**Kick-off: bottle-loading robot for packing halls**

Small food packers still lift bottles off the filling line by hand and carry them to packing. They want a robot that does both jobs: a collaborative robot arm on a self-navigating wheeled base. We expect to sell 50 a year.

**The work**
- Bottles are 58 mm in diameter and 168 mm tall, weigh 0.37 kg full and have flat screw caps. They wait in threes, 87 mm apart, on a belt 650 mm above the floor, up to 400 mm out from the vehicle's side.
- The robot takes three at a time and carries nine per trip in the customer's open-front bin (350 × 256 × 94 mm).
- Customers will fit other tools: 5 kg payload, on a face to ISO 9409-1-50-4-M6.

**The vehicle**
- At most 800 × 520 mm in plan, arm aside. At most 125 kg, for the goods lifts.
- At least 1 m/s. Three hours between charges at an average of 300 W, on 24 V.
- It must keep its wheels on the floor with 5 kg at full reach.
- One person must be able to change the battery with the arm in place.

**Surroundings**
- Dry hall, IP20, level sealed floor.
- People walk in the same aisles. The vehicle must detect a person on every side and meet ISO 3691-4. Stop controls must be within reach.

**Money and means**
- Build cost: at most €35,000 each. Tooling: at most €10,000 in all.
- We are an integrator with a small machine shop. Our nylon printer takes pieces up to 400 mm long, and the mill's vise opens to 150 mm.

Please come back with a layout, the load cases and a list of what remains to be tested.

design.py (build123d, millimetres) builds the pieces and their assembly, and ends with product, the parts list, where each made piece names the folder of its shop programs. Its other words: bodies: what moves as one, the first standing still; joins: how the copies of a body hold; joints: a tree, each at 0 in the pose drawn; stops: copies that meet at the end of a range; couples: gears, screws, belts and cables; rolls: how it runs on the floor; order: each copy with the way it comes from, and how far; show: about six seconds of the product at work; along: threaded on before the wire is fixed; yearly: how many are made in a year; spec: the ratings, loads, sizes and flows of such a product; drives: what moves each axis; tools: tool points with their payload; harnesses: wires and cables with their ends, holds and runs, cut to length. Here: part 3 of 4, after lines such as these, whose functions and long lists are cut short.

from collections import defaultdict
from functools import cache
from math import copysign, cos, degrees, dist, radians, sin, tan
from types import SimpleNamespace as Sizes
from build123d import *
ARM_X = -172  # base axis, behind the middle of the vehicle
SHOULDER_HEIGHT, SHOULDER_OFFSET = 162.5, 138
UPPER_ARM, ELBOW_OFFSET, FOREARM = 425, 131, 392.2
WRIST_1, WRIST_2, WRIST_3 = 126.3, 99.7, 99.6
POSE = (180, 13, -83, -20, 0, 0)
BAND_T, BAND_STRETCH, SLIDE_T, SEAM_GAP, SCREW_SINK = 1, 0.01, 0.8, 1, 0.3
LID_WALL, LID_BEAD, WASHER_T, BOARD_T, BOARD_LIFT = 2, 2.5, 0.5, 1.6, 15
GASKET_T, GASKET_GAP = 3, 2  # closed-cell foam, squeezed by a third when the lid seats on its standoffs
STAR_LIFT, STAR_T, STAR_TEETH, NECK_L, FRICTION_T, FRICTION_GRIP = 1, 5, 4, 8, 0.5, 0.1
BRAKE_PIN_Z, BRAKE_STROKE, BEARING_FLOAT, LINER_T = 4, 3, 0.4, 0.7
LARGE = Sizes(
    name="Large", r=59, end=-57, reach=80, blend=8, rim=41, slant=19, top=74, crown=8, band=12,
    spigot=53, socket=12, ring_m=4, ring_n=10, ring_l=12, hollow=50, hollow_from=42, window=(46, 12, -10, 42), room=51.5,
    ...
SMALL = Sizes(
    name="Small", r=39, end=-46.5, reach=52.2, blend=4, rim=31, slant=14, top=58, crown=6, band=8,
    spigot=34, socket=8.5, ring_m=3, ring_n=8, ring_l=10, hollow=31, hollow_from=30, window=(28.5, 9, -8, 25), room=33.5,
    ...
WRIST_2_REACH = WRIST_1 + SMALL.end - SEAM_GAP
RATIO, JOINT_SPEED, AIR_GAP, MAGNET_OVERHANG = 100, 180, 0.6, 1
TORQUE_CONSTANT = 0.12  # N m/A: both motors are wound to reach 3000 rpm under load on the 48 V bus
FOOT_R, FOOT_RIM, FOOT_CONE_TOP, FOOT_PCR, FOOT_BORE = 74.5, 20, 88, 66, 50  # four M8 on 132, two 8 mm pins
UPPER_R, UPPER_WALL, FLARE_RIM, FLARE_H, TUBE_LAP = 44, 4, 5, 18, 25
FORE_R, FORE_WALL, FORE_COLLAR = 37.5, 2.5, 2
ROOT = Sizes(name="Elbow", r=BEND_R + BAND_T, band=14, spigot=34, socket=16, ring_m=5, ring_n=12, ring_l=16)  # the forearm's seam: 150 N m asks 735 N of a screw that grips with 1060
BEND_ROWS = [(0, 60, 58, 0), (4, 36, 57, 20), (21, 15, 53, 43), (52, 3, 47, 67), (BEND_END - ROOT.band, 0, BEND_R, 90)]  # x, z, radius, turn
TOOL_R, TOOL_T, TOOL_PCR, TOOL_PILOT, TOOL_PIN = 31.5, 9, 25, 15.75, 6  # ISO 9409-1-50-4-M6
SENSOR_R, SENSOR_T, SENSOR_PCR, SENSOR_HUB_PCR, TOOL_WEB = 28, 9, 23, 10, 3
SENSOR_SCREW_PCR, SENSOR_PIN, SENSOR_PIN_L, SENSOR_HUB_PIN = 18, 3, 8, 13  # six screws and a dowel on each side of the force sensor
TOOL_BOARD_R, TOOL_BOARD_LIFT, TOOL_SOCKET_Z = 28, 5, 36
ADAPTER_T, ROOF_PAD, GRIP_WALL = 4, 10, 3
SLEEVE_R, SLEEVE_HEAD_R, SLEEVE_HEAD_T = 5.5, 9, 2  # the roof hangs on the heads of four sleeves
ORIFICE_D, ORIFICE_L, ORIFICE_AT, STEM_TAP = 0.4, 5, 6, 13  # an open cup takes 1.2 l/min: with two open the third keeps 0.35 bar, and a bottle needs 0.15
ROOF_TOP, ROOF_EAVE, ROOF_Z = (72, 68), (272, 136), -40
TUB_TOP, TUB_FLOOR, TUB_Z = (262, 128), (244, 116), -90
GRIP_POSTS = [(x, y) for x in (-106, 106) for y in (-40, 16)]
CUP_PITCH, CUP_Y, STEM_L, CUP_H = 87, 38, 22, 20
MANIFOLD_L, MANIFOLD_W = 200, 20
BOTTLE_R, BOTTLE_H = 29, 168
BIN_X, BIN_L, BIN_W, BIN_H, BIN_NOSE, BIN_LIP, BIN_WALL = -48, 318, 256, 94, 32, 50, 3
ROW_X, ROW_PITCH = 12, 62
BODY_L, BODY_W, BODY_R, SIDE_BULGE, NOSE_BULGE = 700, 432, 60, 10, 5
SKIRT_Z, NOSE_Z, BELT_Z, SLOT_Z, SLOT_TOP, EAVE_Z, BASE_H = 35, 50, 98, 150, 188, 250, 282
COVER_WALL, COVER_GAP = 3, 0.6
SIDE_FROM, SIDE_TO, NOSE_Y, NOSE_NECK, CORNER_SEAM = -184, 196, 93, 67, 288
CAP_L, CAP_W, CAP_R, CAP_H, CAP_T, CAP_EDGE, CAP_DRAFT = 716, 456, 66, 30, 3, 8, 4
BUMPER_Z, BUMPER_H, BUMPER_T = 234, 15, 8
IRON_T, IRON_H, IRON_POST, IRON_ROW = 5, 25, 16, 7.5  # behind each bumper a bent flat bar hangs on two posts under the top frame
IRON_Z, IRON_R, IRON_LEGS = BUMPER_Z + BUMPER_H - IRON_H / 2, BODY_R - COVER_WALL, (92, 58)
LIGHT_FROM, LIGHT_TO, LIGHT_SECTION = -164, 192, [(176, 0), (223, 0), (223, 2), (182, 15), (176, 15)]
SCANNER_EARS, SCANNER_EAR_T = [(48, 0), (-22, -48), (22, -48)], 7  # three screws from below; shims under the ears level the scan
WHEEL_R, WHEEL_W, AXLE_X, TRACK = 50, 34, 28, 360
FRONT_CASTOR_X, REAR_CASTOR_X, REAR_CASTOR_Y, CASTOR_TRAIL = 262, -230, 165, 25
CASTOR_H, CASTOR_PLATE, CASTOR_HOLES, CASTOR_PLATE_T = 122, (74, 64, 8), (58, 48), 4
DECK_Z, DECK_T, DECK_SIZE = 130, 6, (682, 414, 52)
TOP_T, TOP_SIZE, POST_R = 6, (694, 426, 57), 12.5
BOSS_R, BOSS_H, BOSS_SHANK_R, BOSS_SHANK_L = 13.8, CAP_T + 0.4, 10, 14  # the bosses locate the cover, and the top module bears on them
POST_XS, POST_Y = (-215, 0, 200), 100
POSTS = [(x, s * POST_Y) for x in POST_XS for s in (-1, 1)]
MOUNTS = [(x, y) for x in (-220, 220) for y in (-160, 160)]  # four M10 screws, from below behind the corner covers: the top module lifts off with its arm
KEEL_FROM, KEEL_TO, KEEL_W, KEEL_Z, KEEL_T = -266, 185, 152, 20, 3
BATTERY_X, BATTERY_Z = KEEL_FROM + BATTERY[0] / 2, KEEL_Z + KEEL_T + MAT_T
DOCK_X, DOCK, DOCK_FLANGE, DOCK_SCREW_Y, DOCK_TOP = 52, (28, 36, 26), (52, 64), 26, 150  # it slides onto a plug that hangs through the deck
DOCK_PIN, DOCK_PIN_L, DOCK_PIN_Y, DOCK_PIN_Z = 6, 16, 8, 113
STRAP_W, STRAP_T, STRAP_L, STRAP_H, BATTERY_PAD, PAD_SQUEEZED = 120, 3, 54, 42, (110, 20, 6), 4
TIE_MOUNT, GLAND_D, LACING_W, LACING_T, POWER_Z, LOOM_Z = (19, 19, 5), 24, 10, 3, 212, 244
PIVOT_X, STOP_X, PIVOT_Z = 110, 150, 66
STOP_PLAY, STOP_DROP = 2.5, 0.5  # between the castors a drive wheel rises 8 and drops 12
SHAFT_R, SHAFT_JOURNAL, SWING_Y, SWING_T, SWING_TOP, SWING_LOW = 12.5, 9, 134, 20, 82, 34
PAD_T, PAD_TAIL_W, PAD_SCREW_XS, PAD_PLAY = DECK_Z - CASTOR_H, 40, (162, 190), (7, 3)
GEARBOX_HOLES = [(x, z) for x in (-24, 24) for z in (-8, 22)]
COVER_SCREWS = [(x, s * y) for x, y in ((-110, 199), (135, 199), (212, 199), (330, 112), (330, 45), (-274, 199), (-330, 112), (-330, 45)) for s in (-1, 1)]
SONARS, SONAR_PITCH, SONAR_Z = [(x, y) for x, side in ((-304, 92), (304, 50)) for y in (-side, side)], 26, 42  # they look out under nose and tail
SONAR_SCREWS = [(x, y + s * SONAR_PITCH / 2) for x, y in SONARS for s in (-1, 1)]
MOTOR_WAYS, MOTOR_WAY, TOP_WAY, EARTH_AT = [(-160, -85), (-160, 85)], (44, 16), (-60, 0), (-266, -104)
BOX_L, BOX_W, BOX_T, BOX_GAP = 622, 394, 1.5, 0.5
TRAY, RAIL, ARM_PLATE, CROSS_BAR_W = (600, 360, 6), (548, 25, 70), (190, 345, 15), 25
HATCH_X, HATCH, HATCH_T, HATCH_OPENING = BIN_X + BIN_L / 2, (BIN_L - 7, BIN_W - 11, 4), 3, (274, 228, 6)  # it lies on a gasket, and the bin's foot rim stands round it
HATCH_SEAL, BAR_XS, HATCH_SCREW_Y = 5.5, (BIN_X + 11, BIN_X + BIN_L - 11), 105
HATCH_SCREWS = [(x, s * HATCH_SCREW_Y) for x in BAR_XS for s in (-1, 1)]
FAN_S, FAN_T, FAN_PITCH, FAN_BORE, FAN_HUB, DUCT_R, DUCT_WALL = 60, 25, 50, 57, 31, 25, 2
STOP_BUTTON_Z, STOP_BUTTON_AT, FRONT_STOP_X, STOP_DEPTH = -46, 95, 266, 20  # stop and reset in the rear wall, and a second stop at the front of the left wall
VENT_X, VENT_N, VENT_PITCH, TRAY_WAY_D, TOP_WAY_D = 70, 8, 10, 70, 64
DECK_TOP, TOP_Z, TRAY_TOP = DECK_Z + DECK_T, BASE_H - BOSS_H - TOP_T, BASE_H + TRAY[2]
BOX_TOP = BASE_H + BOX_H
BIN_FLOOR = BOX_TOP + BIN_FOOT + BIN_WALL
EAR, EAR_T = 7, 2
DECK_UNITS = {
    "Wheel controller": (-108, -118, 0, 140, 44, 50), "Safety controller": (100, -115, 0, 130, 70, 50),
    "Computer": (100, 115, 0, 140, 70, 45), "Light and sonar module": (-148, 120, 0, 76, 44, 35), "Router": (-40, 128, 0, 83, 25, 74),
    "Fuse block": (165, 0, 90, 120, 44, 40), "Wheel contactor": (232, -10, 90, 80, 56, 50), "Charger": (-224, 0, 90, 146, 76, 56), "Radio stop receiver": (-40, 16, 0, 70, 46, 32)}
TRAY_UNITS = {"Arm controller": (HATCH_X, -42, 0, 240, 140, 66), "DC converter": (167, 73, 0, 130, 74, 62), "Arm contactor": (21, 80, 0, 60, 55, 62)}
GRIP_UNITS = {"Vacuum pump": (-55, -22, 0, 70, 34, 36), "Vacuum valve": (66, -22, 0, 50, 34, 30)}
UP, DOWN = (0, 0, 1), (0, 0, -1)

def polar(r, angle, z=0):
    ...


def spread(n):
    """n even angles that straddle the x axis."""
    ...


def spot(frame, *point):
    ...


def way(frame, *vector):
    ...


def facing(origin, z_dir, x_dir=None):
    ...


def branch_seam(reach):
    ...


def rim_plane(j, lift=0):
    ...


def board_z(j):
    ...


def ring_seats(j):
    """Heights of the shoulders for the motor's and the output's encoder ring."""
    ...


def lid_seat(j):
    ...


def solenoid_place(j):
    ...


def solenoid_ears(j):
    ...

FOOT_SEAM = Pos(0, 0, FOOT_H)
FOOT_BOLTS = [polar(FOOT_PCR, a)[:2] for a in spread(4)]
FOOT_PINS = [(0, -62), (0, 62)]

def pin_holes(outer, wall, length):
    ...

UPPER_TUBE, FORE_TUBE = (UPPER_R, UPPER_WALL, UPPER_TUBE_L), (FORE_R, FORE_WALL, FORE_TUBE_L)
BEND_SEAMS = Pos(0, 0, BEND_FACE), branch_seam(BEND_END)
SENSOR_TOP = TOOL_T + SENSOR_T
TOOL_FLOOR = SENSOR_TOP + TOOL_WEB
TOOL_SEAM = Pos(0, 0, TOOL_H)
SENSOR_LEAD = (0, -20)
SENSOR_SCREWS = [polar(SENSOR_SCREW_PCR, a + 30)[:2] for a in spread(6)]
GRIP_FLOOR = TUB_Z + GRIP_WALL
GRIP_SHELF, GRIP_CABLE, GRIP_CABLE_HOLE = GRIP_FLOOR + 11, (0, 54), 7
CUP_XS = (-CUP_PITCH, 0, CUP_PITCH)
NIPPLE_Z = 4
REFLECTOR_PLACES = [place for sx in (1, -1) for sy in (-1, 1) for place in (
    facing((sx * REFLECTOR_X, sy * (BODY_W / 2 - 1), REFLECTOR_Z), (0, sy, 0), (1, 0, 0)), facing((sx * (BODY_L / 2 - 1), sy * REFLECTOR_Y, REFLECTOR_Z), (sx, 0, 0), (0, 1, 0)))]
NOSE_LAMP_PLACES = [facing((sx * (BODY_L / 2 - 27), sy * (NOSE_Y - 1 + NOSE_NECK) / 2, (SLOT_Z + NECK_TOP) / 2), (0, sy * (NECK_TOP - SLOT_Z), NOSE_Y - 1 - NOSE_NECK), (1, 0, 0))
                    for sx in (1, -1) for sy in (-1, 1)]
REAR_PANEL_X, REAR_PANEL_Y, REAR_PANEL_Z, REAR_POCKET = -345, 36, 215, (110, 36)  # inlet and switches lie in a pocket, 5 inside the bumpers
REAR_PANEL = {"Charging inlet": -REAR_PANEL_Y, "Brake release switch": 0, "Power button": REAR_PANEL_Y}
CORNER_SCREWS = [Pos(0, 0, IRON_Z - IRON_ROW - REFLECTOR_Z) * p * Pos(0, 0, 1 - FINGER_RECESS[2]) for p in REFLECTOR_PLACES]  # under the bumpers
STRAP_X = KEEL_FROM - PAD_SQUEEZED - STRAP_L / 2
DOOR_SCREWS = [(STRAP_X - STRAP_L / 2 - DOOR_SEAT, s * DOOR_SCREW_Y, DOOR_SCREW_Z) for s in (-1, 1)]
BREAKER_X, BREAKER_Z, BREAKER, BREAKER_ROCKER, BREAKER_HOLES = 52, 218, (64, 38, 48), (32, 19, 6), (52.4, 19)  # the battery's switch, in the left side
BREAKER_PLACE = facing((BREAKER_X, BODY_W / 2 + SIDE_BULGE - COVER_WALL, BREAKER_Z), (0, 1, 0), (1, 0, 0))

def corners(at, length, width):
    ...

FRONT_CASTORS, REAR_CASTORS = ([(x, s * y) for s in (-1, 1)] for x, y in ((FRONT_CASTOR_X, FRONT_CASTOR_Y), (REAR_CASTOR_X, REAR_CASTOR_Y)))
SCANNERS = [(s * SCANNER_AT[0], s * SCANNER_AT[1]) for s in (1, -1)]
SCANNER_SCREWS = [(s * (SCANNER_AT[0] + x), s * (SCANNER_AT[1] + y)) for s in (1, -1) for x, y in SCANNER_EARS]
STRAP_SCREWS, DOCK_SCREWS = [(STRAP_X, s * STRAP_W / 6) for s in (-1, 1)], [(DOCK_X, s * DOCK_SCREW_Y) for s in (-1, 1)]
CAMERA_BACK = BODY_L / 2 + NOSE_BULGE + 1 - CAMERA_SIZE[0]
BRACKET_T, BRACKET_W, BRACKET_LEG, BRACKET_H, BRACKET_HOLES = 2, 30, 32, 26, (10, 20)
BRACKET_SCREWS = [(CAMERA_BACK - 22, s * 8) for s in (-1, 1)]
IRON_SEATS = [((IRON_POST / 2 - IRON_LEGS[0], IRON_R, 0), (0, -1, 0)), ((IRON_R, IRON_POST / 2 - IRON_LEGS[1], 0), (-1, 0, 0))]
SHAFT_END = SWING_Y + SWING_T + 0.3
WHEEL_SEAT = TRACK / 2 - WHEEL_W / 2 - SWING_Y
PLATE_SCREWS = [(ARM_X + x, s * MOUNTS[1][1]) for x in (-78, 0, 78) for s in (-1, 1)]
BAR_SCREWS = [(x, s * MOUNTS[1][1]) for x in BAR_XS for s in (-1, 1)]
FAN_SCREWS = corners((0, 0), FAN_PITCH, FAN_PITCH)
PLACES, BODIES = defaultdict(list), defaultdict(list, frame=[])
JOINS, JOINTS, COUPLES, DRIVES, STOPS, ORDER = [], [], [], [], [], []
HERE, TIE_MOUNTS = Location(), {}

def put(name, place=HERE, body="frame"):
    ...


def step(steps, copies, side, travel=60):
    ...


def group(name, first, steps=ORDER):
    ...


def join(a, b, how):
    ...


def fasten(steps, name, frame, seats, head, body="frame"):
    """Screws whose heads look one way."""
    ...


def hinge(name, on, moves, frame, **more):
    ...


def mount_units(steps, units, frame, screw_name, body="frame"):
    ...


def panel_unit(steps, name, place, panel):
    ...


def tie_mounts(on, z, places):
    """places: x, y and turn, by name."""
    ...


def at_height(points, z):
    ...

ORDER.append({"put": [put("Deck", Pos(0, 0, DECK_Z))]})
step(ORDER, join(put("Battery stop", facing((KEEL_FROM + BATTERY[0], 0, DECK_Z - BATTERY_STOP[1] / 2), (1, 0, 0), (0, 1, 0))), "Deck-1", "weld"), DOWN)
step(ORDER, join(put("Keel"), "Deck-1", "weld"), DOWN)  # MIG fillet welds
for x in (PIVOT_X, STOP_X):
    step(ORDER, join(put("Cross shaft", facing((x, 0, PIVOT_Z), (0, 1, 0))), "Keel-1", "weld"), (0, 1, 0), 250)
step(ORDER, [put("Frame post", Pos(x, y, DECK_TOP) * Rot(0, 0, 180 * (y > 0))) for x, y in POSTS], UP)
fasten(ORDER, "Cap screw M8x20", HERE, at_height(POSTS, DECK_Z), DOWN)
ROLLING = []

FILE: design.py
for side, s in (("right", -1), ("left", 1)):
    out, swing, wheel, mid = (0, s, 0), f"{side} swing arm", f"{side} wheel", s * (SWING_Y + SWING_T / 2)
    axle = facing((AXLE_X, s * SWING_Y, WHEEL_R), out, (-s, 0, 0))
    arm = put("Swing arm", Pos(0, mid + SWING_T / 2, 0) * Rot(90, 0, 0), swing)
    steps = group(f"{side} drive", arm)
    step(steps, join(put("Pivot bush", facing((PIVOT_X, s * SWING_Y, PIVOT_Z), out), swing), arm, "press"), out)
    motor = step(steps, [put(f"{side.title()} gearmotor", axle, swing), put(f"{side.title()} gearmotor shaft", axle, wheel)], (0, -s, 0))
    fasten(steps, "Cap screw M6x30", axle, at_height(GEARBOX_HOLES, SWING_T), UP, swing)
    ROLLING.append([wheel, step(steps, put("Drive wheel", axle * Pos(0, 0, WHEEL_SEAT), wheel), out)])
    step(steps, put("Large washer", axle * Pos(0, 0, WHEEL_SEAT + 24), wheel), out)
    fasten(steps, "Cap screw M6x12", axle, [(0, 0, WHEEL_SEAT + 26)], UP, wheel)
    step(ORDER, f"@{side} drive", out, 200)
    step(ORDER, [put("Large washer", facing((x, s * SHAFT_END, PIVOT_Z), out)) for x in (PIVOT_X, STOP_X)], out)
    fasten(ORDER, "Cap screw M6x12", HERE, [(x, s * (SHAFT_END + 2), PIVOT_Z) for x in (PIVOT_X, STOP_X)], out)
    step(ORDER, put("Castor pad", Pos(0, mid, CASTOR_H), swing), UP)  # through its window in the deck
    fasten(ORDER, "Countersunk screw M8x25", HERE, [(x, mid, DECK_Z - SCREW_SINK) for x in PAD_SCREW_XS], UP, swing)
    sway = [round(degrees((play - STOP_DROP) / (STOP_X - PIVOT_X)), 2) for play in (-STOP_PLAY, STOP_PLAY)]
    hinge(swing, "frame", swing, facing((PIVOT_X, mid, PIVOT_Z), (0, 1, 0)), range=sway)
    STOPS += [{"joint": swing, "at": end, "between": [arm, "Cross shaft-2"]} for end in sway]
    hinge(wheel, swing, wheel, facing((AXLE_X, mid, WHEEL_R), (0, 1, 0)))
    DRIVES.append({"joint": wheel, "by": motor, "rated": 8, "peak": 22, "speed": 1260, "brake": True})  # 1.1 m/s

step(ORDER, [put("Castor spacer", Pos(x, y, CASTOR_H)) for x, y in REAR_CASTORS], DOWN)
for k, ((x, y), carrier) in enumerate(zip(FRONT_CASTORS + REAR_CASTORS, ("right swing arm", "left swing arm", "frame", "frame")), 1):
    swivel, wheel, axle = f"castor {k} swivel", f"castor {k} wheel", facing((x - CASTOR_TRAIL, y, WHEEL_R), (0, 1, 0))
    castor = step(ORDER, [put("Castor plate", Pos(x, y), carrier), put("Castor fork", Pos(x, y), swivel), put("Castor wheel", axle, wheel)], DOWN)
    fasten(ORDER, f"Cap screw M6x{20 if carrier == 'frame' else 12}", HERE, at_height(corners((x, y), *CASTOR_HOLES), CASTOR_H - CASTOR_PLATE_T), DOWN, carrier)
    hinge(swivel, carrier, swivel, Pos(x, y, CASTOR_H - 13))
    hinge(wheel, swivel, wheel, axle)
    ROLLING.append([wheel, castor[2]])
step(ORDER, [put("Ultrasonic sensor", Pos(x, y) * Rot(0, 0, 180 * (x < 0))) for x, y in SONARS], DOWN)
fasten(ORDER, "Countersunk screw M4x16", HERE, at_height(SONAR_SCREWS, DECK_TOP - SCREW_SINK), UP)
step(ORDER, join(put("Battery mat", Pos(BATTERY_X, 0, KEEL_Z + KEEL_T)), "Keel-1", "glue"), (-1, 0, 0), 450)
step(ORDER, put("Battery dock", Pos(DOCK_X, 0)), UP, 150)
fasten(ORDER, "Cap screw M4x8", HERE, at_height(DOCK_SCREWS, DECK_TOP + EAR_T), UP)
step(ORDER, [join(put("Slot grommet", Pos(x, y, DECK_TOP)), "Deck-1", "glue") for x, y in MOTOR_WAYS], UP)
EARTH_SCREW, = fasten(ORDER, "Cap screw M4x6", HERE, [(*EARTH_AT, DECK_TOP + 0.8)], UP)  # on the earth wire's toothed ring terminal
tie_mounts("Deck-1", DECK_TOP, {"charger": (-110, 56, 0), "left wheel": (-145, 0, 90), "arm supply": (20, -52, 0), "left encoder": (110, 0, 90)})
mount_units(ORDER, DECK_UNITS, Pos(0, 0, DECK_TOP), "Cap screw M4x8")
for s in (-1, 1):
    step(ORDER, [put("Lacing bar", facing((0, s * (POST_Y - POST_R), z), (0, -s, 0), (1, 0, 0))) for z in (POWER_Z, LOOM_Z)], (0, -s, 0))
    fasten(ORDER, "Cap screw M4x12", HERE, [(x, s * (POST_Y - POST_R - LACING_T), z) for x in POST_XS for z in (POWER_Z, LOOM_Z)], (0, -s, 0))
steps = group("camera", [put("Depth camera", Pos(CAMERA_BACK, 0)), put("Camera window", Pos(CAMERA_BACK, 0))])
step(steps, put("Camera bracket", Pos(CAMERA_BACK, 0, DECK_TOP)), (-1, 0, 0))
fasten(steps, "Cap screw M3x8", HERE, [(CAMERA_BACK - BRACKET_T, 0, DECK_TOP + z) for z in BRACKET_HOLES], (-1, 0, 0))
step(ORDER, "@camera", UP, 100)
fasten(ORDER, "Cap screw M4x8", HERE, at_height(BRACKET_SCREWS, DECK_TOP + BRACKET_T), UP)

# ---------------------------------------------------------------- covers
for side, s in (("Right", -1), ("Left", 1)):
    steps = group(f"{side.lower()} side", put(f"{side} side cover"))
    place = Pos((LIGHT_FROM + LIGHT_TO) / 2, 0, SLOT_Z) * Rot(0, 0, 90 - 90 * s)
    diffuser = join(put("Light diffuser", place), f"{side} side cover-1", "glue")
    step(group(f"{side.lower()} light", diffuser, steps), join(put("LED strip", place), diffuser, "glue"), (0, -s, 0))
    step(steps, f"@{side.lower()} light", (0, s, 0))
    if s > 0:
        step(steps, [put("Main breaker", BREAKER_PLACE), put("Main breaker rocker", BREAKER_PLACE)], (0, -1, 0))
        fasten(steps, "Cap screw M3x8", BREAKER_PLACE, at_height(corners((0, 0), *BREAKER_HOLES), COVER_WALL), UP)
    step(ORDER, f"@{side.lower()} side", (0, s, 0), 100)
for name, sx, lamps in (("Nose", 1, NOSE_LAMP_PLACES[:2]), ("Tail", -1, NOSE_LAMP_PLACES[2:])):
    steps = group(name.lower(), put(f"{name} cover"))
    step(steps, [join(put("End lamp", place), f"{name} cover-1", "glue") for place in lamps], (sx, 0, 0))
    if sx < 0:
        for unit, y in REAR_PANEL.items():
            panel_unit(steps, unit, facing((REAR_PANEL_X, y, REAR_PANEL_Z), (-1, 0, 0)), COVER_WALL)
    step(ORDER, f"@{name.lower()}", (sx, 0, 0), 140)
CORNER_FEET = [(x, y) for x, y in COVER_SCREWS if abs(y) > NOSE_Y and not SIDE_FROM < x < SIDE_TO]
fasten(ORDER, "Tapping screw 4.2x16", HERE, at_height([at for at in COVER_SCREWS if at not in CORNER_FEET], DECK_Z), DOWN)
CORNERS = [(end, sx, side, sy, facing((sx * (BODY_L / 2 - BODY_R), sy * (BODY_W / 2 - BODY_R), IRON_Z), (0, 0, sx * sy), (sx, 0, 0)))
           for end, sx in (("Front", 1), ("Rear", -1)) for side, sy in (("right", -1), ("left", 1))]
steps = group("top frame", put("Top frame", Pos(0, 0, TOP_Z)))
step(steps, [join(put("Mounting boss", Pos(x, y, TOP_Z + TOP_T)), "Top frame-1", "weld") for x, y in MOUNTS], UP)  # MIG, from below
step(steps, [join(put("Bumper post", facing(spot(place, *at), UP, way(place, *along)) * Pos(IRON_T + IRON_POST / 2, 0, -IRON_H / 2)), "Top frame-1", "weld")
             for *_, place in CORNERS for at, along in IRON_SEATS], DOWN)
step(steps, [put("Laser scanner", Pos(x, y) * Rot(0, 0, 180 * (x < 0))) for x, y in SCANNERS], DOWN)
fasten(steps, "Cap screw M6x12", HERE, at_height(SCANNER_SCREWS, TOP_Z - SCANNER_EAR_T), DOWN)
for _, sx, _, sy, place in CORNERS:
    step(steps, put("Bumper iron", place), (sx, sy, 0))
    for at, along in IRON_SEATS:
        fasten(steps, "Countersunk screw M5x16", place * facing(at, along), [(0, 0, SCREW_SINK)], DOWN)
step(ORDER, "@top frame", UP, 130)
fasten(ORDER, "Countersunk screw M8x20", HERE, at_height(POSTS, TOP_Z + TOP_T - SCREW_SINK), UP)
step(ORDER, put("Top cover", Pos(0, 0, TOP_Z + TOP_T + CAP_T)), UP)

# ---------------------------------------------------------------- top module
RAIL_TOP = TRAY_TOP + RAIL[2]
step(ORDER, put("Equipment tray", Pos(0, 0, BASE_H)), UP)
step(ORDER, join(put("Tray grommet", Pos(*TOP_WAY, TRAY_TOP)), "Equipment tray-1", "glue"), UP)
step(ORDER, [put("Subframe rail", Pos(0, y, TRAY_TOP)) for _, y in MOUNTS[:2]], UP)
for x, y in MOUNTS:  # in at the open corner, then up
    ORDER.append({"put": [put("Cap screw M10x45", facing((x, y, TOP_Z + TOP_T - BOSS_SHANK_L), DOWN))], "path": [(0, 0, -90), (0, copysign(90, y), 0)]})
FAN = facing((VENT_X, MOUNTS[1][1] - RAIL[1] / 2, TRAY_TOP + RAIL[2] / 2), (0, -1, 0), (1, 0, 0))  # air comes in at the rear slots and leaves by the duct
step(ORDER, join(put("Air duct", FAN), "Subframe rail-2", "glue"), (0, 1, 0))
step(ORDER, [put("Fan frame", FAN), put("Fan rotor", FAN, "fan")], (0, -1, 0))
fasten(ORDER, "Cap screw M4x30", FAN, at_height(FAN_SCREWS, FAN_T), UP)
hinge("fan", "frame", "fan", FAN * Pos(0, 0, 10))  # turned by the motor in its hub
tie_mounts("Equipment tray-1", TRAY_TOP, {"tray": (-135, 24, 0), "tray rear": (-205, 30, 0), "arm feed": (-105, -30, -20), "tray left": (-72, 100, 35),
                                          "behind fan": (8, 119, 0), "before fan": (135, 122, 0), "tray front": (245, 122, 0)})
mount_units(ORDER, TRAY_UNITS, Pos(0, 0, TRAY_TOP), "Cap screw M4x8")
step(ORDER, [put("Arm plate", Pos(ARM_X, 0, RAIL_TOP)), *[put("Cross bar", Pos(x, 0, RAIL_TOP)) for x in BAR_XS]], UP)
fasten(ORDER, "Cap screw M8x20", HERE, at_height(PLATE_SCREWS + BAR_SCREWS, RAIL_TOP + ARM_PLATE[2] - 9), UP)
step(ORDER, [join(put("Foot dowel", Pos(ARM_X + x, y, BOX_TOP - 13)), "Arm plate-1", "press") for x, y in FOOT_PINS], UP)  # m6 in H7, with retaining compound
step(ORDER, join(put("Cable gland", Pos(ARM_X, 0, RAIL_TOP)), "Arm plate-1", "press"), UP)  # rubber, drawn as squeezed
steps = group("enclosure", put("Enclosure", Pos(0, 0, BOX_TOP)))
for unit, s in (("Stop button", -1), ("Reset button", 1)):
    panel_unit(steps, unit, facing((-BOX_L / 2, s * STOP_BUTTON_AT, BOX_TOP + STOP_BUTTON_Z), (-1, 0, 0)), BOX_T)
panel_unit(steps, "Stop button", facing((FRONT_STOP_X, BOX_W / 2, BOX_TOP + STOP_BUTTON_Z), (0, 1, 0)), BOX_T)
step(ORDER, "@enclosure", UP, 120)
step(ORDER, join(put("Hatch gasket", Pos(HATCH_X, 0, BOX_TOP)), "Enclosure-1", "glue"), UP)
step(ORDER, [put("Hatch spacer", Pos(x, y, BOX_TOP)) for x, y in HATCH_SCREWS], UP)
step(ORDER, put("Service hatch", Pos(HATCH_X, 0, BOX_TOP + GASKET_GAP)), UP)
fasten(ORDER, "Countersunk screw M4x16", HERE, at_height(HATCH_SCREWS, BOX_TOP + GASKET_GAP + HATCH_T - SCREW_SINK), UP)

# ---------------------------------------------------------------- corner covers and battery, which come off again with the top module on
for k, (end, sx, side, sy, corner) in enumerate(CORNERS):
    shell = put(f"{end} {side} cover")
    steps = group(f"{end.lower()} {side} corner", shell)
    for place in REFLECTOR_PLACES[2 * k:2 * k + 2]:
        step(steps, join(put("Reflector", place), shell, "glue"), way(place, *UP))
    step(steps, join(put(f"{end} bumper", Pos(0, 0, BUMPER_Z + BUMPER_H * (sx * sy < 0) - IRON_Z) * corner), shell, "glue"), (sx, sy, 0))
    step(ORDER, f"@{end.lower()} {side} corner", (0, sy, 0), 160)
    for place in CORNER_SCREWS[2 * k:2 * k + 2]:
        fasten(ORDER, "Cap screw M3x8", place, [(0, 0, 0)], UP)
fasten(ORDER, "Tapping screw 4.2x16", HERE, at_height(CORNER_FEET, DECK_Z), DOWN)
step(ORDER, put("Battery", Pos(BATTERY_X, 0, BATTERY_Z)), (-1, 0, 0), 460)
steps = group("battery strap", put("Battery strap", Pos(STRAP_X, 0, DECK_Z)))
step(steps, join(put("Battery pad", facing((KEEL_FROM - PAD_SQUEEZED, 0, DOCK_PIN_Z), (1, 0, 0), (0, 1, 0))), "Battery strap-1", "glue"), (1, 0, 0))
step(ORDER, "@battery strap", DOWN, 140)
fasten(ORDER, "Cap screw M6x12", HERE, at_height(STRAP_SCREWS, DECK_Z - STRAP_T), DOWN)
step(ORDER, put("Battery door"), (-1, 0, 0))
fasten(ORDER, "Cap screw M4x12", HERE, DOOR_SCREWS, (-1, 0, 0))

# ---------------------------------------------------------------- arm
FOOT = Pos(ARM_X, 0, BOX_TOP)
J1 = FOOT * Pos(0, 0, SHOULDER_HEIGHT) * Rot(0, 0, POSE[0])
J2_OUT = J1 * branch_seam(SHOULDER_OFFSET)
J2 = J2_OUT * Rot(0, 0, -POSE[1])
J3 = J2 * Pos(UPPER_ARM, 0, 0) * Rot(0, 0, 180)
J3_OUT = J3 * Rot(0, 0, 180 - POSE[2])
BEND = J3_OUT * Pos(0, 0, -ELBOW_OFFSET)
J4 = BEND * facing((FOREARM, 0, 0), DOWN, (-1, 0, 0))
J4_OUT = J4 * Rot(0, 0, POSE[3])
J5 = J4_OUT * facing((0, 0, -WRIST_1), (1, 0, 0), UP)
J5_OUT = J5 * Rot(0, 0, 90 + POSE[4])
J6 = J5_OUT * facing((0, 0, -WRIST_2), (1, 0, 0), UP)
J6_OUT = J6 * Rot(0, 0, 90 + POSE[5])
TOOL = J6_OUT * Pos(0, 0, -WRIST_3)
LINKS = ["frame", "shoulder link", "upper arm", "forearm", "wrist 1 link", "wrist 2 link", "tool"]
MODULES = [("base", LARGE, "Large housing", J1, J1 * Rot(0, 0, -POSE[0])), ("shoulder", LARGE, "Large housing", J2, J2_OUT), ("elbow", LARGE, "Large housing", J3, J3_OUT),
           ("wrist 1", SMALL, "Small housing", J4, J4_OUT), ("wrist 2", SMALL, "Wrist 2 housing", J5, J5_OUT), ("wrist 3", SMALL, "Small housing", J6, J6_OUT)]


def joint_module(n, name, j, casting, frame, output):
    """Builds a joint aside. The first two turn their housing on their output; the others turn their output."""
    rides = n < 2
    case, out = (LINKS[n + 1], LINKS[n]) if rides else (LINKS[n], LINKS[n + 1])
    rotor, pin, up, down = f"{name} rotor", f"{name} brake", way(frame, *UP), way(frame, *DOWN)
    star, post, small = j.carrier_top + STAR_LIFT, f"M{j.post_m}", j.name

    def part(piece, body=case, z=0, place=frame):
        return put(f"{small} {piece}", place * Pos(0, 0, z), body)

    shell = put(casting, frame, case)
    steps = group(name, shell)
    stator = step(steps, [join(part("motor stator"), shell, "glue"), part("motor windings")], down, 100)[0]
    flexspline, wave = part("flexspline", out, place=output), part("wave generator", rotor)
    gear = group(f"{name} gear", [part("circular spline"), flexspline, wave], steps)
    shaft = step(gear, part("rotor shaft", rotor), up)
    fasten(gear, f"Cap screw M{j.in_m}x{j.in_l}", frame, [polar(j.in_pcr, a, j.hub_top) for a in spread(j.in_n)], UP, rotor)
    magnets = step(gear, join(part("motor rotor", rotor), shaft, "glue"), up)
    outer = step(gear, [join(part("bearing inner ring", rotor, j.bearing_z), shaft, "press"), part("bearing outer ring", z=j.bearing_z)], up)[1]
    step(steps, f"@{name} gear", down, 100)
    fasten(steps, f"Cap screw M{j.gear_m}x{j.gear_l}", frame, [polar(j.gear_pcr, a, j.seat - j.gear_t) for a in spread(j.gear_n)], DOWN, case)
    flange = step(steps, part("output flange", out, place=output), down)
    fasten(steps, f"Cap screw M{j.gear_m}x{j.out_l}", output, [polar(j.out_pcr, a, j.out_z - j.web) for a in spread(j.gear_n)], DOWN, out)
    tube = step(steps, join(part("cable tube", out, place=output), flange, "glue"), down, 120)
    carrier = step(steps, part("bearing carrier"), up, 80)
    join(outer, carrier, "glue")
    step(steps, join(part("lead grommet", place=frame * Pos(polar(j.lead_r, j.lead_angle, j.carrier_top))), carrier, "glue"), up)
    fasten(steps, f"{small} board standoff", frame, [polar(j.post_r, a, j.carrier_top) for a in j.post_angles], UP, case)
    ring = step(steps, join(part("friction ring", rotor, star), shaft, "press"), up)
    step(steps, join(part("brake star", rotor, star, frame * Rot(0, 0, j.brake_angle)), ring, "press"), up)  # it slips above the torque of the drive's peak current
    step(steps, [part("brake solenoid", place=frame * solenoid_place(j)), part("brake pin", pin, place=frame * solenoid_place(j))], up)
    solenoid = steps[-1]["put"]
    fasten(steps, f"Cap screw M{j.ear_m}x{j.ear_l}", frame * solenoid_place(j), at_height(solenoid_ears(j), j.ear_t), UP, case)
    step(steps, join(part("motor encoder ring", rotor, ring_seats(j)[0]), shaft, "glue"), up)  # rings, tube and bearing take low-strength retaining compound, and pull off for service
    step(steps, join(part("output encoder ring", out, ring_seats(j)[1]), tube, "glue"), up)
    board = step(steps, part("drive board", z=board_z(j)), up)
    step(steps, join(part("tube bush", z=board_z(j) + BOARD_T), board, "glue"), up)  # it centres the board before the standoffs are tightened
    fasten(steps, f"{small} lid standoff", frame, [polar(j.post_r, a, board_z(j) + BOARD_T) for a in j.post_angles], UP, case)
    hinge(name, LINKS[n], LINKS[n + 1], frame * Pos(0, 0, j.seat), range=[-360, 360])
    hinge(rotor, case, rotor, frame)
    JOINTS.append({"name": pin, "type": "slide", "on": case, "moves": pin, "at": spot(frame * solenoid_place(j), 0, 0, BRAKE_PIN_Z),
                   "axis": way(frame * solenoid_place(j), -1, 0, 0), "range": [0, BRAKE_STROKE], "holds_by": solenoid})  # in by the coil, out by its spring
    STOPS.extend({"joint": pin, "at": end, "between": solenoid[::-1]} for end in (0, BRAKE_STROKE))
    COUPLES.append({"follows": rotor, "drive": name, "ratio": RATIO if rides else -RATIO, "between": [wave, flexspline], "unit": True})
    DRIVES.append({"joint": name, "by": [stator, magnets], "rated": j.rated, "peak": j.peak, "speed": JOINT_SPEED, "brake": True})
    return f"@{name}"


def close_seam(j, seam, body):
    """The ring of screws, and the rubber band that is stretched over them."""
    for a in spread(j.ring_n):
        fasten(ORDER, f"Countersunk screw M{j.ring_m}x{j.ring_l}", seam, [polar(j.r - BAND_T - SCREW_SINK, a, -j.socket / 2)], polar(1, a), body)
    ORDER.append({"put": [put(f"{j.name} seam band", seam, body)], "in_place": "opened"})


def slide_ring(steps, j, seam, body):
    step(steps, put(f"{j.name} slide ring", seam, body), way(seam, *UP))


def link_tube(name, ends, tube, size, seams, collar, body):
    """A tube with its two end pieces bonded in, and pinned while the glue is wet."""
    first, along, place = put(ends[0], seams[0], body), way(seams[0], *UP), seams[0] * Pos(0, 0, collar)
    steps = group(name, first)
    tube = step(steps, join(put(tube, place, body), first, "glue"), along)
    last = step(steps, join(put(ends[1], seams[1], body), tube, "glue"), along)
    pins = [put("Link pin", place * facing(h["at"], h["along"]), body) for h in pin_holes(*size)]
    step(steps, [join(pin, end, "press") for pin, end in zip(pins, (first, last))], way(place, 1, 0, 0))  # m6 in H7
    step(ORDER, f"@{name}", along)


tie_mounts("Enclosure-1", BOX_TOP, {"foot": (ARM_X + FOOT_BORE - 11, 0, 90)})
step(ORDER, put("Foot", FOOT), UP)
fasten(ORDER, "Cap screw M8x35", FOOT, at_height(FOOT_BOLTS, FOOT_RIM), UP)
for n, seam in enumerate((FOOT * FOOT_SEAM, J1 * branch_seam(LARGE.reach))):
    slide_ring(ORDER, LARGE, seam, LINKS[n])
    step(ORDER, joint_module(n, *MODULES[n]), way(seam, *UP))
    close_seam(LARGE, seam, LINKS[n])
UPPER_SEAMS = J2 * branch_seam(LARGE.reach), J3 * branch_seam(LARGE.reach)
link_tube("upper tube", ["Upper arm flare"] * 2, "Upper arm tube", UPPER_TUBE, UPPER_SEAMS, FLARE_H, LINKS[2])
close_seam(LARGE, UPPER_SEAMS[0], LINKS[2])
step(ORDER, joint_module(2, *MODULES[2]), way(UPPER_SEAMS[0], *UP))
close_seam(LARGE, UPPER_SEAMS[1], LINKS[2])
slide_ring(group("bend", put("Elbow bend", BEND, LINKS[3])), LARGE, BEND * BEND_SEAMS[0], LINKS[3])
step(ORDER, "@bend", way(BEND, *DOWN))
close_seam(LARGE, BEND * BEND_SEAMS[0], LINKS[3])
FORE_SEAMS = BEND * BEND_SEAMS[1], J4 * branch_seam(SMALL.reach)
link_tube("forearm tube", ["Forearm root", "Forearm end"], "Forearm tube", FORE_TUBE, FORE_SEAMS, FORE_COLLAR, LINKS[3])
close_seam(ROOT, FORE_SEAMS[0], LINKS[3])
step(ORDER, joint_module(3, *MODULES[3]), way(FORE_SEAMS[0], *UP))
close_seam(SMALL, FORE_SEAMS[1], LINKS[3])
for n, seam in ((4, J5 * branch_seam(WRIST_2_REACH)), (5, J6 * branch_seam(SMALL.reach))):
    module = joint_module(n, *MODULES[n])
    slide_ring(ORDER[-1]["steps"], SMALL, seam, LINKS[n])
    step(ORDER, module, way(seam, *DOWN))
    close_seam(SMALL, seam, LINKS[n])
TOOL_BUS_GRIP = J6_OUT * facing((0, 0, SMALL.out_z - SMALL.web - 2), DOWN)
step(ORDER, join(put("Tool bus grommet", TOOL_BUS_GRIP, "tool"), "Small cable tube-3", "glue"), DOWN)
steps = group("tool end", put("Tool housing", TOOL, "tool"))
step(steps, join(put("Sensor dowel", TOOL * Pos(SENSOR_PCR, 0, SENSOR_TOP - SENSOR_PIN_L / 2), "tool"), "Tool housing-1", "press"), DOWN)  # m6 in H7
step(steps, put("Force sensor", TOOL, "tool"), DOWN)
fasten(steps, "Cap screw M3x8", TOOL, at_height(SENSOR_SCREWS, TOOL_FLOOR), UP, "tool")
fasten(steps, "Tool standoff", TOOL, [polar(SENSOR_PCR, a, TOOL_FLOOR) for a in spread(4)], UP, "tool")
step(steps, put("Tool board", TOOL * Pos(0, 0, TOOL_FLOOR + TOOL_BOARD_LIFT), "tool"), UP)
fasten(steps, "Cap screw M3x5", TOOL, [polar(SENSOR_PCR, a, TOOL_FLOOR + TOOL_BOARD_LIFT + BOARD_T) for a in spread(4)], UP, "tool")
TOOL_SOCKET = TOOL * facing((0, SMALL.r - BAND_T, TOOL_SOCKET_Z), (0, 1, 0), (1, 0, 0))
step(steps, put("Tool socket", TOOL_SOCKET, "tool"), way(TOOL_SOCKET, *UP))
flange = group("tool flange", put("Tool flange", TOOL, "tool"), steps)
step(flange, join(put("Sensor dowel", TOOL * Pos(SENSOR_HUB_PIN, 0, TOOL_T - SENSOR_PIN_L / 2), "tool"), "Tool flange-1", "press"), UP)
step(steps, "@tool flange", DOWN)
fasten(steps, "Countersunk screw M3x10", TOOL, [polar(SENSOR_HUB_PCR, a, 5 + SCREW_SINK) for a in spread(6)], DOWN, "tool")
slide_ring(steps, SMALL, TOOL * TOOL_SEAM, "tool")
step(ORDER, "@tool end", DOWN)
close_seam(SMALL, TOOL * TOOL_SEAM, "tool")
for n, (_, j, _, frame, _) in enumerate(MODULES):
    case = LINKS[n + (n < 2)]
    step(ORDER, put(f"{j.name} lid gasket", frame * Location(rim_plane(j)), case), way(frame, *UP))
    step(ORDER, put(f"{j.name} lid", frame, case), way(frame, *UP))
    for name, lift in ((f"{j.name} sealing washer", LID_WALL), (f"Cap screw M{j.post_m}x8", LID_WALL + WASHER_T)):
        fasten(ORDER, name, frame, [polar(j.post_r, a, lid_seat(j) + lift) for a in j.post_angles], UP, case)

# ---------------------------------------------------------------- gripper, bin and bottles
step(ORDER, join(put("Tool dowel", TOOL * Pos(0, TOOL_PCR, 0.5 - ADAPTER_T), "tool"), "Tool flange-1", "press"), DOWN)  # m6 in H7, and shut in by the gripper
for name in ("Gripper adapter", "Gripper roof"):
    step(ORDER, put(name, TOOL, "tool"), DOWN)
step(ORDER, join(put("Gripper grommet", TOOL * facing((*GRIP_CABLE, ROOF_Z), DOWN), "tool"), "Gripper roof-1", "glue"), DOWN)
step(ORDER, [put("Compression sleeve", TOOL * Pos(polar(TOOL_PCR, a, -ADAPTER_T - ROOF_PAD)), "tool") for a in spread(4)], DOWN)
fasten(ORDER, "Cap screw M6x25", TOOL, [polar(TOOL_PCR, a, -ADAPTER_T - ROOF_PAD - SLEEVE_HEAD_T) for a in spread(4)], DOWN, "tool")
MANIFOLD = TOOL * Pos(0, CUP_Y, GRIP_FLOOR + MANIFOLD_W / 2)
NIPPLES = [MANIFOLD * facing((x, -MANIFOLD_W / 2, NIPPLE_Z), (0, -1, 0)) for x in CUP_XS]
steps = group("gripper", put("Gripper body", TOOL, "tool"))
rail = group("manifold", put("Vacuum manifold", MANIFOLD, "tool"), steps)
step(rail, [put("Hose fitting", place, "tool") for place in NIPPLES], way(NIPPLES[0], *UP))  # fittings and stems go in with thread sealant
step(steps, "@manifold", UP)
for name, z, head in (("Cup stem", TUB_Z, UP), ("Orifice screw", TUB_Z - STEM_L + ORIFICE_AT, DOWN), ("Suction cup", TUB_Z - STEM_L, UP)):
    step(steps, [put(name, TOOL * facing((x, CUP_Y, z), head), "tool") for x in CUP_XS], DOWN)
mount_units(steps, GRIP_UNITS, TOOL * Pos(0, 0, GRIP_SHELF), "Tapping screw 4.2x13", "tool")
step(ORDER, "@gripper", DOWN)
fasten(ORDER, "Tapping screw 4.2x16", TOOL, at_height(GRIP_POSTS, ROOF_Z - 16), DOWN, "tool")
step(ORDER, put("Bin", Pos(BIN_X, 0, BOX_TOP), "bin"), UP, 30)
JOINTS.append({"name": "bin", "type": "slide", "on": "frame", "moves": "bin", "at": (HATCH_X, 0, BOX_TOP), "axis": UP, "range": [0, 30], "loose": True})
for place in [Pos(ROW_X + row * ROW_PITCH, y, BIN_FLOOR) for row in range(2) for y in CUP_XS]:
    step(ORDER, [join(put("Bottle", place, "bin"), "Bin-1", "rests"), put("Bottle cap", place, "bin")], UP, 100)
for x in CUP_XS:
    place = TOOL * Pos(x, CUP_Y, TUB_Z - STEM_L - CUP_H - BOTTLE_H)
    step(ORDER, [put("Bottle", place, "tool"), put("Bottle cap", place, "tool")], DOWN)  # only the vacuum holds them to the tool


# ================================================================ wiring
# 100 to 230 V, 4 A: charging inlet to the charger, which has its own input fuse; the deck is earthed on a screw of its own.
# 24 V, 40 A: battery, its dock, main breaker in the left side, fuse block, on 10 mm2; the charger feeds the block through a 20 A fuse and 4 mm2.
#   The power button works the block's main relay, which parts every load from the battery once the computer has shut down.
#   20 A fuse, 4 mm2: wheel contactor, wheel controller; one sleeved lead takes phases and Hall sensors to each gearmotor.
#     Each wheel's encoder has a screened cable of its own to the safety controller, which holds it against the Hall sensors' speed.
#     The brakes hang on the release switch in the tail: it gives them to the wheel controller, or, for pushing, to a 2 A fuse ahead of the main relay, and then bars driving.
#   30 A fuse, 6 mm2: arm contactor, converter.
#   2 A fuses: computer, safety controller and scanners, lights and sonars, router, radio stop, fan, and the logic of the wheel and the arm controller.
# 48 V, 10 A: converter, arm controller with its bus fuse and brake chopper, then on AWG16 with the RS-485 pair through the large joints.
#   A 5 A slow fuse on the elbow's board guards the wrists' AWG22 and 6 A plugs: wrists and tool take 2.7 A at rated torque.
#   The bridges step the bus current up: the large ones give 20 A at peak, on two AWG18 leads and two plug pins a phase, the small ones 4 A on AWG22.
#   Where torque and speed together would draw more than a fuse's rating, the controller lowers the speed.
#   Each joint is built with the lead through its own shaft, and plugs into its neighbour; the base joint's plug lies in the foot.
#   Each drive board runs its motor (J3) and brake (J4, 12 V made on the board) and reads both encoder rings from its underside.
#   Each ring has a processor of its own. Either stops the joint: the first by the gate signals, the second, which has a watchdog, by the 12 V of gate drivers and brake.
#   The bus is gripped on both sides of each joint, so that no crimp takes its twist.
# 24 V, 0.6 A: made on the tool board, through the M8 socket to valve and pump; the vacuum switches answer on pin 4.
# The safety controller picks the scanners' fields by the wheels' speed. A person in a field stops wheels and arm on a ramp, with power and vacuum on.
#   The attendant and each station have a radio stop button; like the pendant, these are not on the robot.
#   A stop button or the radio stop (two channels in series) gives the same ramp; then both coils of both contactors drop, until their mirror contacts and the reset button allow them again.
#   The wheels have torque only while the arm reports itself stowed and the charger reports no mains.
HARNESSES = []

FORE, AFT, LEFT, RIGHT = (1, 0, 0), (-1, 0, 0), (0, 1, 0), (0, -1, 0)
CUT_LENGTHS = {
    "base motor": [85], "base brake": [50], "shoulder motor": [85], "shoulder brake": [50], "elbow motor": [85], "elbow brake": [50], "wrist 1 motor": [70],
    "wrist 1 brake": [50], "wrist 2 motor": [70], "wrist 2 brake": [50], "wrist 3 motor": [70], "wrist 3 brake": [50], "Arm feed": [95, 125, 150],
    "Base bus": [55, 395, 44], "Shoulder bus": [49, 285, 44], "Upper arm bus": [49, 445, 49], "Forearm bus": [50, 810, 45], "Wrist 2 bus": [55, 240, 45],
    "Wrist 3 bus": [55, 210, 45], "Tool bus": [55, 148, 10], "Force sensor lead": [33], "Tool socket lead": [27], "Gripper cable": [70, 115], "Pump lead": [100],
    "Pump hose": [63], "Cup hose 1": [150], "Cup hose 2": [58], "Cup hose 3": [23], "Battery lead": [235], "Main link": [255], "Wheel fuse link": [90],
    "Wheel supply": [115, 130, 150], "Charger lead": [160, 160, 165], "Mains lead": [75], "Earth wire": [145], "Right wheel lead": [245], "Left wheel lead": [220, 200],
    "Right encoder cable": [290, 100], "Left encoder cable": [265, 125, 150, 75], "Camera cable": [230, 120], "Arm supply": [175, 320], "Converter link": [43],
    "Controller link": [52], "Arm network": [230], "Base network": [165], "Control loom": [125, 150, 120, 95, 105, 105, 85, 135, 85, 70, 110, 85, 105, 105, 90, 140, 105,
    105, 110, 115, 155, 85, 85, 80, 80, 165, 80, 65, 85, 80, 80, 60, 60, 80, 80, 80, 80, 195, 190, 80, 115, 210, 205, 65], "Module loom": [170, 75, 175, 125, 160, 110,
    65, 125, 90, 135, 115, 125]}


def harness(name, after, ends, runs, holds=None, cover=None, **lines):
    """Each run: its first end or hold, the points that it is led by, its last."""
    lengths = CUT_LENGTHS.get(name, [0] * len(runs))
    runs = [{"via": [run[0], length, *run[1:]], **({"cover": cover} if cover else {})} for run, length in zip(runs, lengths)]
    HARNESSES.append({"name": name, "after": after, "ends": ends, "holds": holds or {}, "runs": runs, **lines})


def port(copy, by, at, out=UP, row=FORE, frame=HERE, **more):
    return {"on": copy, "by": by, "at": spot(frame, *at), "out": way(frame, *out), "row": way(frame, *row), **more}


def unit_port(name, by, u, v=0, out=UP, **more):
    """A socket on a cased unit: u, v from the middle of its top, or along and up from the middle of a side."""
    place, size = PLACES[name][0], (DECK_UNITS | TRAY_UNITS | GRIP_UNITS)[name][3:]
    row = LEFT if out[0] else FORE
    at = (u, v, size[2]) if out == UP else (out[0] * size[0] / 2 + row[0] * u, out[1] * size[1] / 2 + row[1] * u, size[2] / 2 + v)
    return port(f"{name}-1", by, at, out, row, place, **more)


def led(frame, *points):
    return [spot(frame, *point) for point in points]


def link(name, after, a, b, points=(), holds=(), wires=(), **more):
    """Two ends, pin to pin. points: one list for each stretch between ends and holds."""
    stations = ["a", *(f"hold {k}" for k in range(1, len(holds) + 1)), "b"]
    runs = [[start, *through, end] for start, through, end in zip(stations, points or [[]] * (len(holds) + 1), stations[1:])]
    harness(name, after, {"a": a, "b": b}, runs, dict(zip(stations[1:], holds)), wires=[[net, f"a.{k}", f"b.{k}", *rest] for k, (net, *rest) in enumerate(wires, 1)], **more)


def pair(net, size, amps):
    return [(net, f"{size} red", amps), ("GND", f"{size} black", amps)]


def cable(kind, d, cores=(), **more):
    listed = {"cores": [[net, str(k), str(k), *rest] for k, (net, *rest) in enumerate(cores, 1)]} if cores else {}
    return [{"kind": kind, "d": d, "from": "a", "to": "b", **listed, **more}]


def bar_tie(x, side, z, radius, face=1):
    """On a lacing bar: face 1 is toward the middle of the vehicle."""
    y = POST_Y - POST_R - LACING_T / 2 - face * (LACING_T / 2 + radius)
    return {"tie": f"Lacing bar-{2 + side + (z == LOOM_Z)}", "at": (x, side * y, z), "along": FORE}


def under_bar(x, side):
    """A thin cable along the lower edge of the lower lacing bar."""
    return {"tie": f"Lacing bar-{2 + side}", "at": (x, side * (POST_Y - POST_R - LACING_T + 0.5), POWER_Z - LACING_W / 2 - 1.9), "along": FORE}


def mount_tie(name, radius):
    place = TIE_MOUNTS[name]
    return {"tie": f"Tie mount-{list(TIE_MOUNTS).index(name) + 1}", "at": spot(place, 0, 0, TIE_MOUNT[2] + radius), "along": way(place, *FORE)}


def breakout(x, y, z, along):
    return {"at": (x, y, z), "along": along}


def terminals(name, u, v=0, out=UP, **more):
    return unit_port(name, "ferrule", u, v, out, pitch=8, **more)


# ---------------------------------------------------------------- in the arm
# For each bus plug: its standoff's angle, the side that the lead passes, its slope and radius, and its way before and beyond the tie
BUS_WAYS = {
    "Large": {"J1": (225, 45, -35, 2, [(-4, -29, 60), (-16, -35, 60)], [(-34, -12, 52), (-18, -2, 63), (-3, 0, 60)]),
              "J2": (45, 270, -35, 2, [(24, 4, 59), (18, 18, 60)], [(44, 16, 44)]),
              "J5": (225, 45, 35, 1.2, [(-30, -4, 60), (-35, -16, 58)], [(-12, -30, 52), (-2, -16, 62), (0, -3, 60)])},
    "Small": {"J1": (180, 0, -35, 1.2, [(2, -17, 52), (-16, -14, 48)], [(-19, 9, 42), (-9, 6, 50), (-1, 1, 47)]),
              "J2": (60, 270, -35, 1.2, [(11, 3, 52), (5, 14, 47)], [(25, 14, 34)])}}


def module_copy(n, piece):
    return f"{MODULES[n][1].name} {piece}-{n % 3 + 1}"


def board_plug(n, ref, **more):
    return {"board": module_copy(n, "drive board"), "ref": ref, "keyed": "by the length and side of its lead", **more}


def threaded_plug(n, ref):
    """Its housing goes on when the joint is built, after the lead is threaded."""
    return board_plug(n, ref, fitted_in_place=True)


def motor_leads(n):
    """The phases leave the windings side by side under the grommet; a second lead of a phase stands behind its first."""
    _, j, _, frame, _ = MODULES[n]
    place, pitch = frame * Pos(polar(j.lead_r, j.lead_angle, j.stator_z + j.stack + j.coil)) * Rot(0, 0, j.lead_angle - 90), 0.2 * j.lead_d
    pins = [spot(place, phase * pitch, (k - (j.phase_leads - 1) / 2) * pitch, 0) for phase in (-1, 0, 1) for k in range(j.phase_leads)]
    return port(module_copy(n, "motor windings"), "lead", (0, 0, 0), frame=place, pins={str(k): at for k, at in enumerate(pins, 1)})


def over(j, ref, to):
    """The arch from a plug on a drive board to a way down."""
    (x, y), top = j.plugs[ref], j.top - (11 if ref != "J4" else j.top - board_z(j) - 18)
    return [((x + to[0]) / 2, (y + to[1]) / 2, top), (*to[:2], top - 9), (*to[:2], board_z(j))]


def post_tie(n, ref):
    """The lead of a bus plug is tied to a lid standoff: the points from the plug to the tie, the tie, the points beyond."""
    _, j, _, frame, _ = MODULES[n]
    angle, side, slope, radius, before, beyond = BUS_WAYS[j.name][ref]
    at = frame * Pos(polar(j.post_r, angle, lid_seat(j) - 8)) * Rot(0, 0, side) * Rot(slope, 0, 0)
    copy = f"{j.name} lid standoff-{n % 3 * len(j.post_angles) + j.post_angles.index(angle) + 1}"
    return led(frame, *before), {"tie": copy, "at": spot(at, j.post_m / 2 + 1.7 + radius, 0, 0), "along": way(at, *LEFT)}, led(frame, *beyond)


def down_the_shaft(n, ref="J1"):
    _, j, _, frame, _ = MODULES[n]
    before, tie, beyond = post_tie(n, ref)
    return threaded_plug(n, ref), before, tie, beyond + led(frame, (0, 0, board_z(j) + 12), (0, 0, board_z(j)), (0, 0, j.out_z - j.web))


def out_of_the_branch(n, length):
    """length: how far the wires are led along the branch; 0 where the next joint's shaft takes them."""
    _, j, _, frame, _ = MODULES[n]
    before, tie, beyond = post_tie(n, "J2")
    onward = [(j.reach + 10, 0, 6), (length, 0, 0)] if length else [(j.r - 2, 0, j.ledge), (j.r + 2, 0, 2)]
    return board_plug(n, "J2"), before, tie, beyond + led(frame, ((j.notch + j.room) / 2, 0, board_z(j)), (j.r - 5, 0, j.carrier_top + 6), *onward)


def bus(size, amps, rail="+48V"):
    return pair(rail, f"{size} PTFE flex", amps) + [(net, f"AWG{22 if amps > 3 else 26} PTFE flex {colour}", 0.05) for net, colour in (("BUS_A", "white"), ("BUS_B", "blue"))]


for n, (name, j, _, frame, _) in enumerate(MODULES):
    board, notch = module_copy(n, "drive board"), polar(j.room - j.lead_d / 2 - 0.5, j.lead_angle)
    amps = round(j.motor_rated / TORQUE_CONSTANT / j.phase_leads, 1)
    link(f"{name} motor", board, motor_leads(n), threaded_plug(n, "J3"), [led(frame, polar(j.lead_r, j.lead_angle, j.carrier_top), *over(j, "J3", notch)[::-1])],
         wires=[(f"PHASE_{p}", f"AWG{j.phase_awg} PTFE {colour}", amps) for p, colour in zip("UVW", ("brown", "black", "grey")) for _ in range(j.phase_leads)])
    link(f"{name} brake", board, port(module_copy(n, "brake solenoid"), "lead", (j.solenoid[0] / 2 - 3, j.solenoid[1] / 2, 6), LEFT, FORE, frame * solenoid_place(j), pitch=1),
         threaded_plug(n, "J4"), [led(frame, *over(j, "J4", polar(j.room - 2.2, j.brake_angle + 25))[::-1])], wires=[("+12V_SAFE", "AWG28 PTFE red", 0.2), ("BRAKE", "AWG28 PTFE blue", 0.2)])
FOOT_PLUG = spot(FOOT, 0, -36, 5)
FOOT_LOOP = led(FOOT, (0, 8, 20), (-16, 24, 22), (-35, 8, 14), (-33, -20, 8))  # slack on both sides, to draw the plugs out of the foot's mouth
IN_THE_FOOT = (port("Enclosure-1", "Mini-Fit 2x2", FOOT_PLUG, FORE, LEFT, mates="Arm feed.b", amps=13), [], mount_tie("foot", 2),
               led(FOOT, (26, 28, 18), (-8, 30, 38), (-28, 0, 48), (-12, -18, 56), (0, -2, 72), (0, 0, 84)))
IN_THE_TOOL = ({"board": "Tool board-1", "ref": "J1"}, [], {"by": "Tool bus grommet-1", "at": spot(TOOL_BUS_GRIP, 0, 0, -2.5), "along": way(TOOL_BUS_GRIP, *UP), "after": "@tool end"}, [])
link("Arm feed", "Arm plate-1", unit_port("Arm controller", "Mini-Fit 2x2", -8, -8, AFT, amps=13), port("Enclosure-1", "Mini-Fit 2x2", FOOT_PLUG, AFT, LEFT, mates="Base bus.a", after="@base", amps=13),
     [[], [(ARM_X + 12, -6, TRAY_TOP + 26)], FOOT_LOOP], [mount_tie("arm feed", 2.2), {"by": "Cable gland-1", "at": (ARM_X, 0, RAIL_TOP + ARM_PLATE[2] / 2), "along": UP, "after": "Cable gland-1"}],
     bus("AWG16", 8), cover="twisted")  # high-current contacts
for name, after, (a, from_a, tie_a, past_a), middle, (b, from_b, tie_b, past_b), size, amps in (
        ("Base bus", "@base", IN_THE_FOOT, [], down_the_shaft(0), "AWG16", 8),
        ("Shoulder bus", "@shoulder", out_of_the_branch(0, 0), [], down_the_shaft(1), "AWG16", 7),
        ("Upper arm bus", "@elbow", out_of_the_branch(1, 150), [], out_of_the_branch(2, 150), "AWG16", 5),
        ("Forearm bus", "@wrist 1", down_the_shaft(2, "J5"), led(BEND, *[(x, 0, z) for x, z, _, _ in BEND_ROWS[1:]]), out_of_the_branch(3, 120), "AWG22", 3),
        ("Wrist 2 bus", "@wrist 2", down_the_shaft(3), [], out_of_the_branch(4, 0), "AWG22", 2),
        ("Wrist 3 bus", "@wrist 3", down_the_shaft(4), [], out_of_the_branch(5, 0), "AWG22", 1.2),
        ("Tool bus", "Tool bus grommet-1", down_the_shaft(5), [], IN_THE_TOOL, "AWG22", 0.4)):
    if name == "Tool bus":  # it is drawn up through its grommet as the tool end goes on
        a, tie_a, past_a = a | {"after": "@tool end"}, tie_a | {"after": "@tool end"}, past_a[:-1]
    link(name, after, a, b, [from_a, past_a + middle + past_b[::-1], from_b[::-1]], [tie_a, tie_b], bus(size, amps, "+48V_FUSED>+48V" if a.get("ref") == "J5" else "+48V"), cover="twisted")
link("Force sensor lead", "Tool board-1", port("Force sensor-1", "lead", (*SENSOR_LEAD, SENSOR_TOP), frame=TOOL, pitch=1), {"board": "Tool board-1", "ref": "J3"},
     [led(TOOL, (*SENSOR_LEAD, 34), (0, -15, 39))], wires=pair("+3V3", "AWG28 PTFE", 0.1) + [("FT_TX", "AWG28 PTFE white", 0.01), ("FT_RX", "AWG28 PTFE blue", 0.01)])
link("Tool socket lead", "Tool socket-1", port("Tool socket-1", "lead", (0, 0, -7), DOWN, frame=TOOL_SOCKET, pitch=1), {"board": "Tool board-1", "ref": "J2", "fitted_in_place": True},
     [led(TOOL, (0, 16, 40))], wires=pair("+24V", "AWG28 PTFE", 0.3) + [("PUMP", "AWG28 PTFE white", 0.25), ("VALVE", "AWG28 PTFE blue", 0.05), ("HELD", "AWG28 PTFE yellow", 0.01)])
link("Gripper cable", "Gripper grommet-1", port("Tool socket-1", "M8 8", (0, 0, 6), frame=TOOL_SOCKET, exit=way(TOOL, *DOWN)), unit_port("Vacuum valve", "JST PH 5", 9, 3, AFT, fitted_in_place=True),
     [[], led(TOOL, (-1, 38, -57), (-2, 8, -60), (10, -11, -60))], [{"by": "Gripper grommet-1", "at": spot(TOOL, *GRIP_CABLE, ROOF_Z + 4), "along": way(TOOL, *UP)}],
     cables=[{"kind": "5x0.14 cable", "d": 4.2, "from": "a", "to": "b",
              "cores": [["+24V", "5", "1", "grey", 0.3], ["GND", "8", "2", "red", 0.05], ["PUMP", "7", "3", "blue", 0.25], ["VALVE", "6", "4", "pink", 0.05], ["HELD", "4", "5", "yellow", 0.01]]}])
link("Pump lead", "Vacuum valve-1", unit_port("Vacuum pump", "lead", 25, 0, RIGHT, pitch=1.5), unit_port("Vacuum valve", "JST PH 2", -15, 0, RIGHT), [led(TOOL, (5, -52, -59))], wires=pair("PUMP_24V", "AWG24", 0.25))
link("Pump hose", "Vacuum valve-1", unit_port("Vacuum pump", "fitting", -8, -10, FORE), unit_port("Vacuum valve", "fitting", -8, -7, AFT), cables=cable("PU hose", 4))
for k, (outlet, points) in enumerate((((1, -4, AFT), [(-72, 3, -74), (-20, 2, -72), (14, -16, -67)]), ((11, -10, AFT), []), ((CUP_PITCH - GRIP_UNITS["Vacuum valve"][0], -12, LEFT), [])), 1):
    link(f"Cup hose {k}", "Tapping screw 4.2x13-4", unit_port("Vacuum valve", "fitting", *outlet), port(f"Hose fitting-{k}", "fitting", (0, 0, 10), frame=NIPPLES[k - 1]),
         [led(TOOL, *points[::-1])], cables=cable("PU hose", 4))

# ---------------------------------------------------------------- in the base and the top module
BREAKER_LINE, BREAKER_LOAD = (port("Main breaker-1", "ferrule", (x, 0, -BREAKER[2]), DOWN, LEFT, BREAKER_PLACE, pitch=BREAKER_HOLES[1]) for x in (-15, 15))
BETWEEN_BARS = (POWER_Z + LOOM_Z) / 2
link("Battery lead", "@left side", port("Battery dock-1", "ferrule", (DOCK_X, 0, DOCK_TOP), pitch=12), BREAKER_LINE, [[(46, 30, BETWEEN_BARS), (38, 86, BETWEEN_BARS)]],
     wires=pair("BATTERY", "10 mm2 silicone", 40), cover="braid")
link("Main link", "@left side", BREAKER_LOAD, terminals("Fuse block", 20, -4), [[(70, 86, BETWEEN_BARS), (98, 36, BETWEEN_BARS), (146, 20, 222)]],
     wires=pair("+24V_MAIN", "10 mm2 silicone", 40), cover="braid")
link("Wheel fuse link", "@camera", terminals("Fuse block", -6, -12), terminals("Wheel contactor", 10, 5), [[(202, -3, 214)]], wires=pair("+24V_WHEELS", "4 mm2 silicone", 17))
link("Wheel supply", "@camera", terminals("Wheel contactor", -20, -7), terminals("Wheel controller", 52), [[(226, -54, 216)], [], [(-10, -72, 218), (-42, -88, 227), (-54, -112, 214)]],
     [bar_tie(x, -1, POWER_Z, 5) for x in (165, 40)], pair("WHEEL_POWER", "4 mm2 silicone", 17))
link("Charger lead", "@camera", terminals("Charger", 40, -6), terminals("Fuse block", 48, 12), [[(-195, 48, 218), (-160, 54, 176)], [(-50, 66, 184)], [(125, 66, POWER_Z)]],
     [mount_tie("charger", 5), bar_tie(20, 1, POWER_Z, 5)], pair("CHARGE", "4 mm2 silicone", 15))
INLET = [spot(PLACES["Charging inlet block"][0], 0, 0, -32)[:2] + (REAR_PANEL_Z + up,) for up in (4, -8)]
link("Mains lead", "@tail", port("Charging inlet block-1", "screw", INLET[0], FORE, LEFT, pitch=8), terminals("Charger", -REAR_PANEL_Y, 22), cover="sleeve",
     wires=[("L", "0.75 mm2 600 V brown", 4), ("N", "0.75 mm2 600 V blue", 4)])
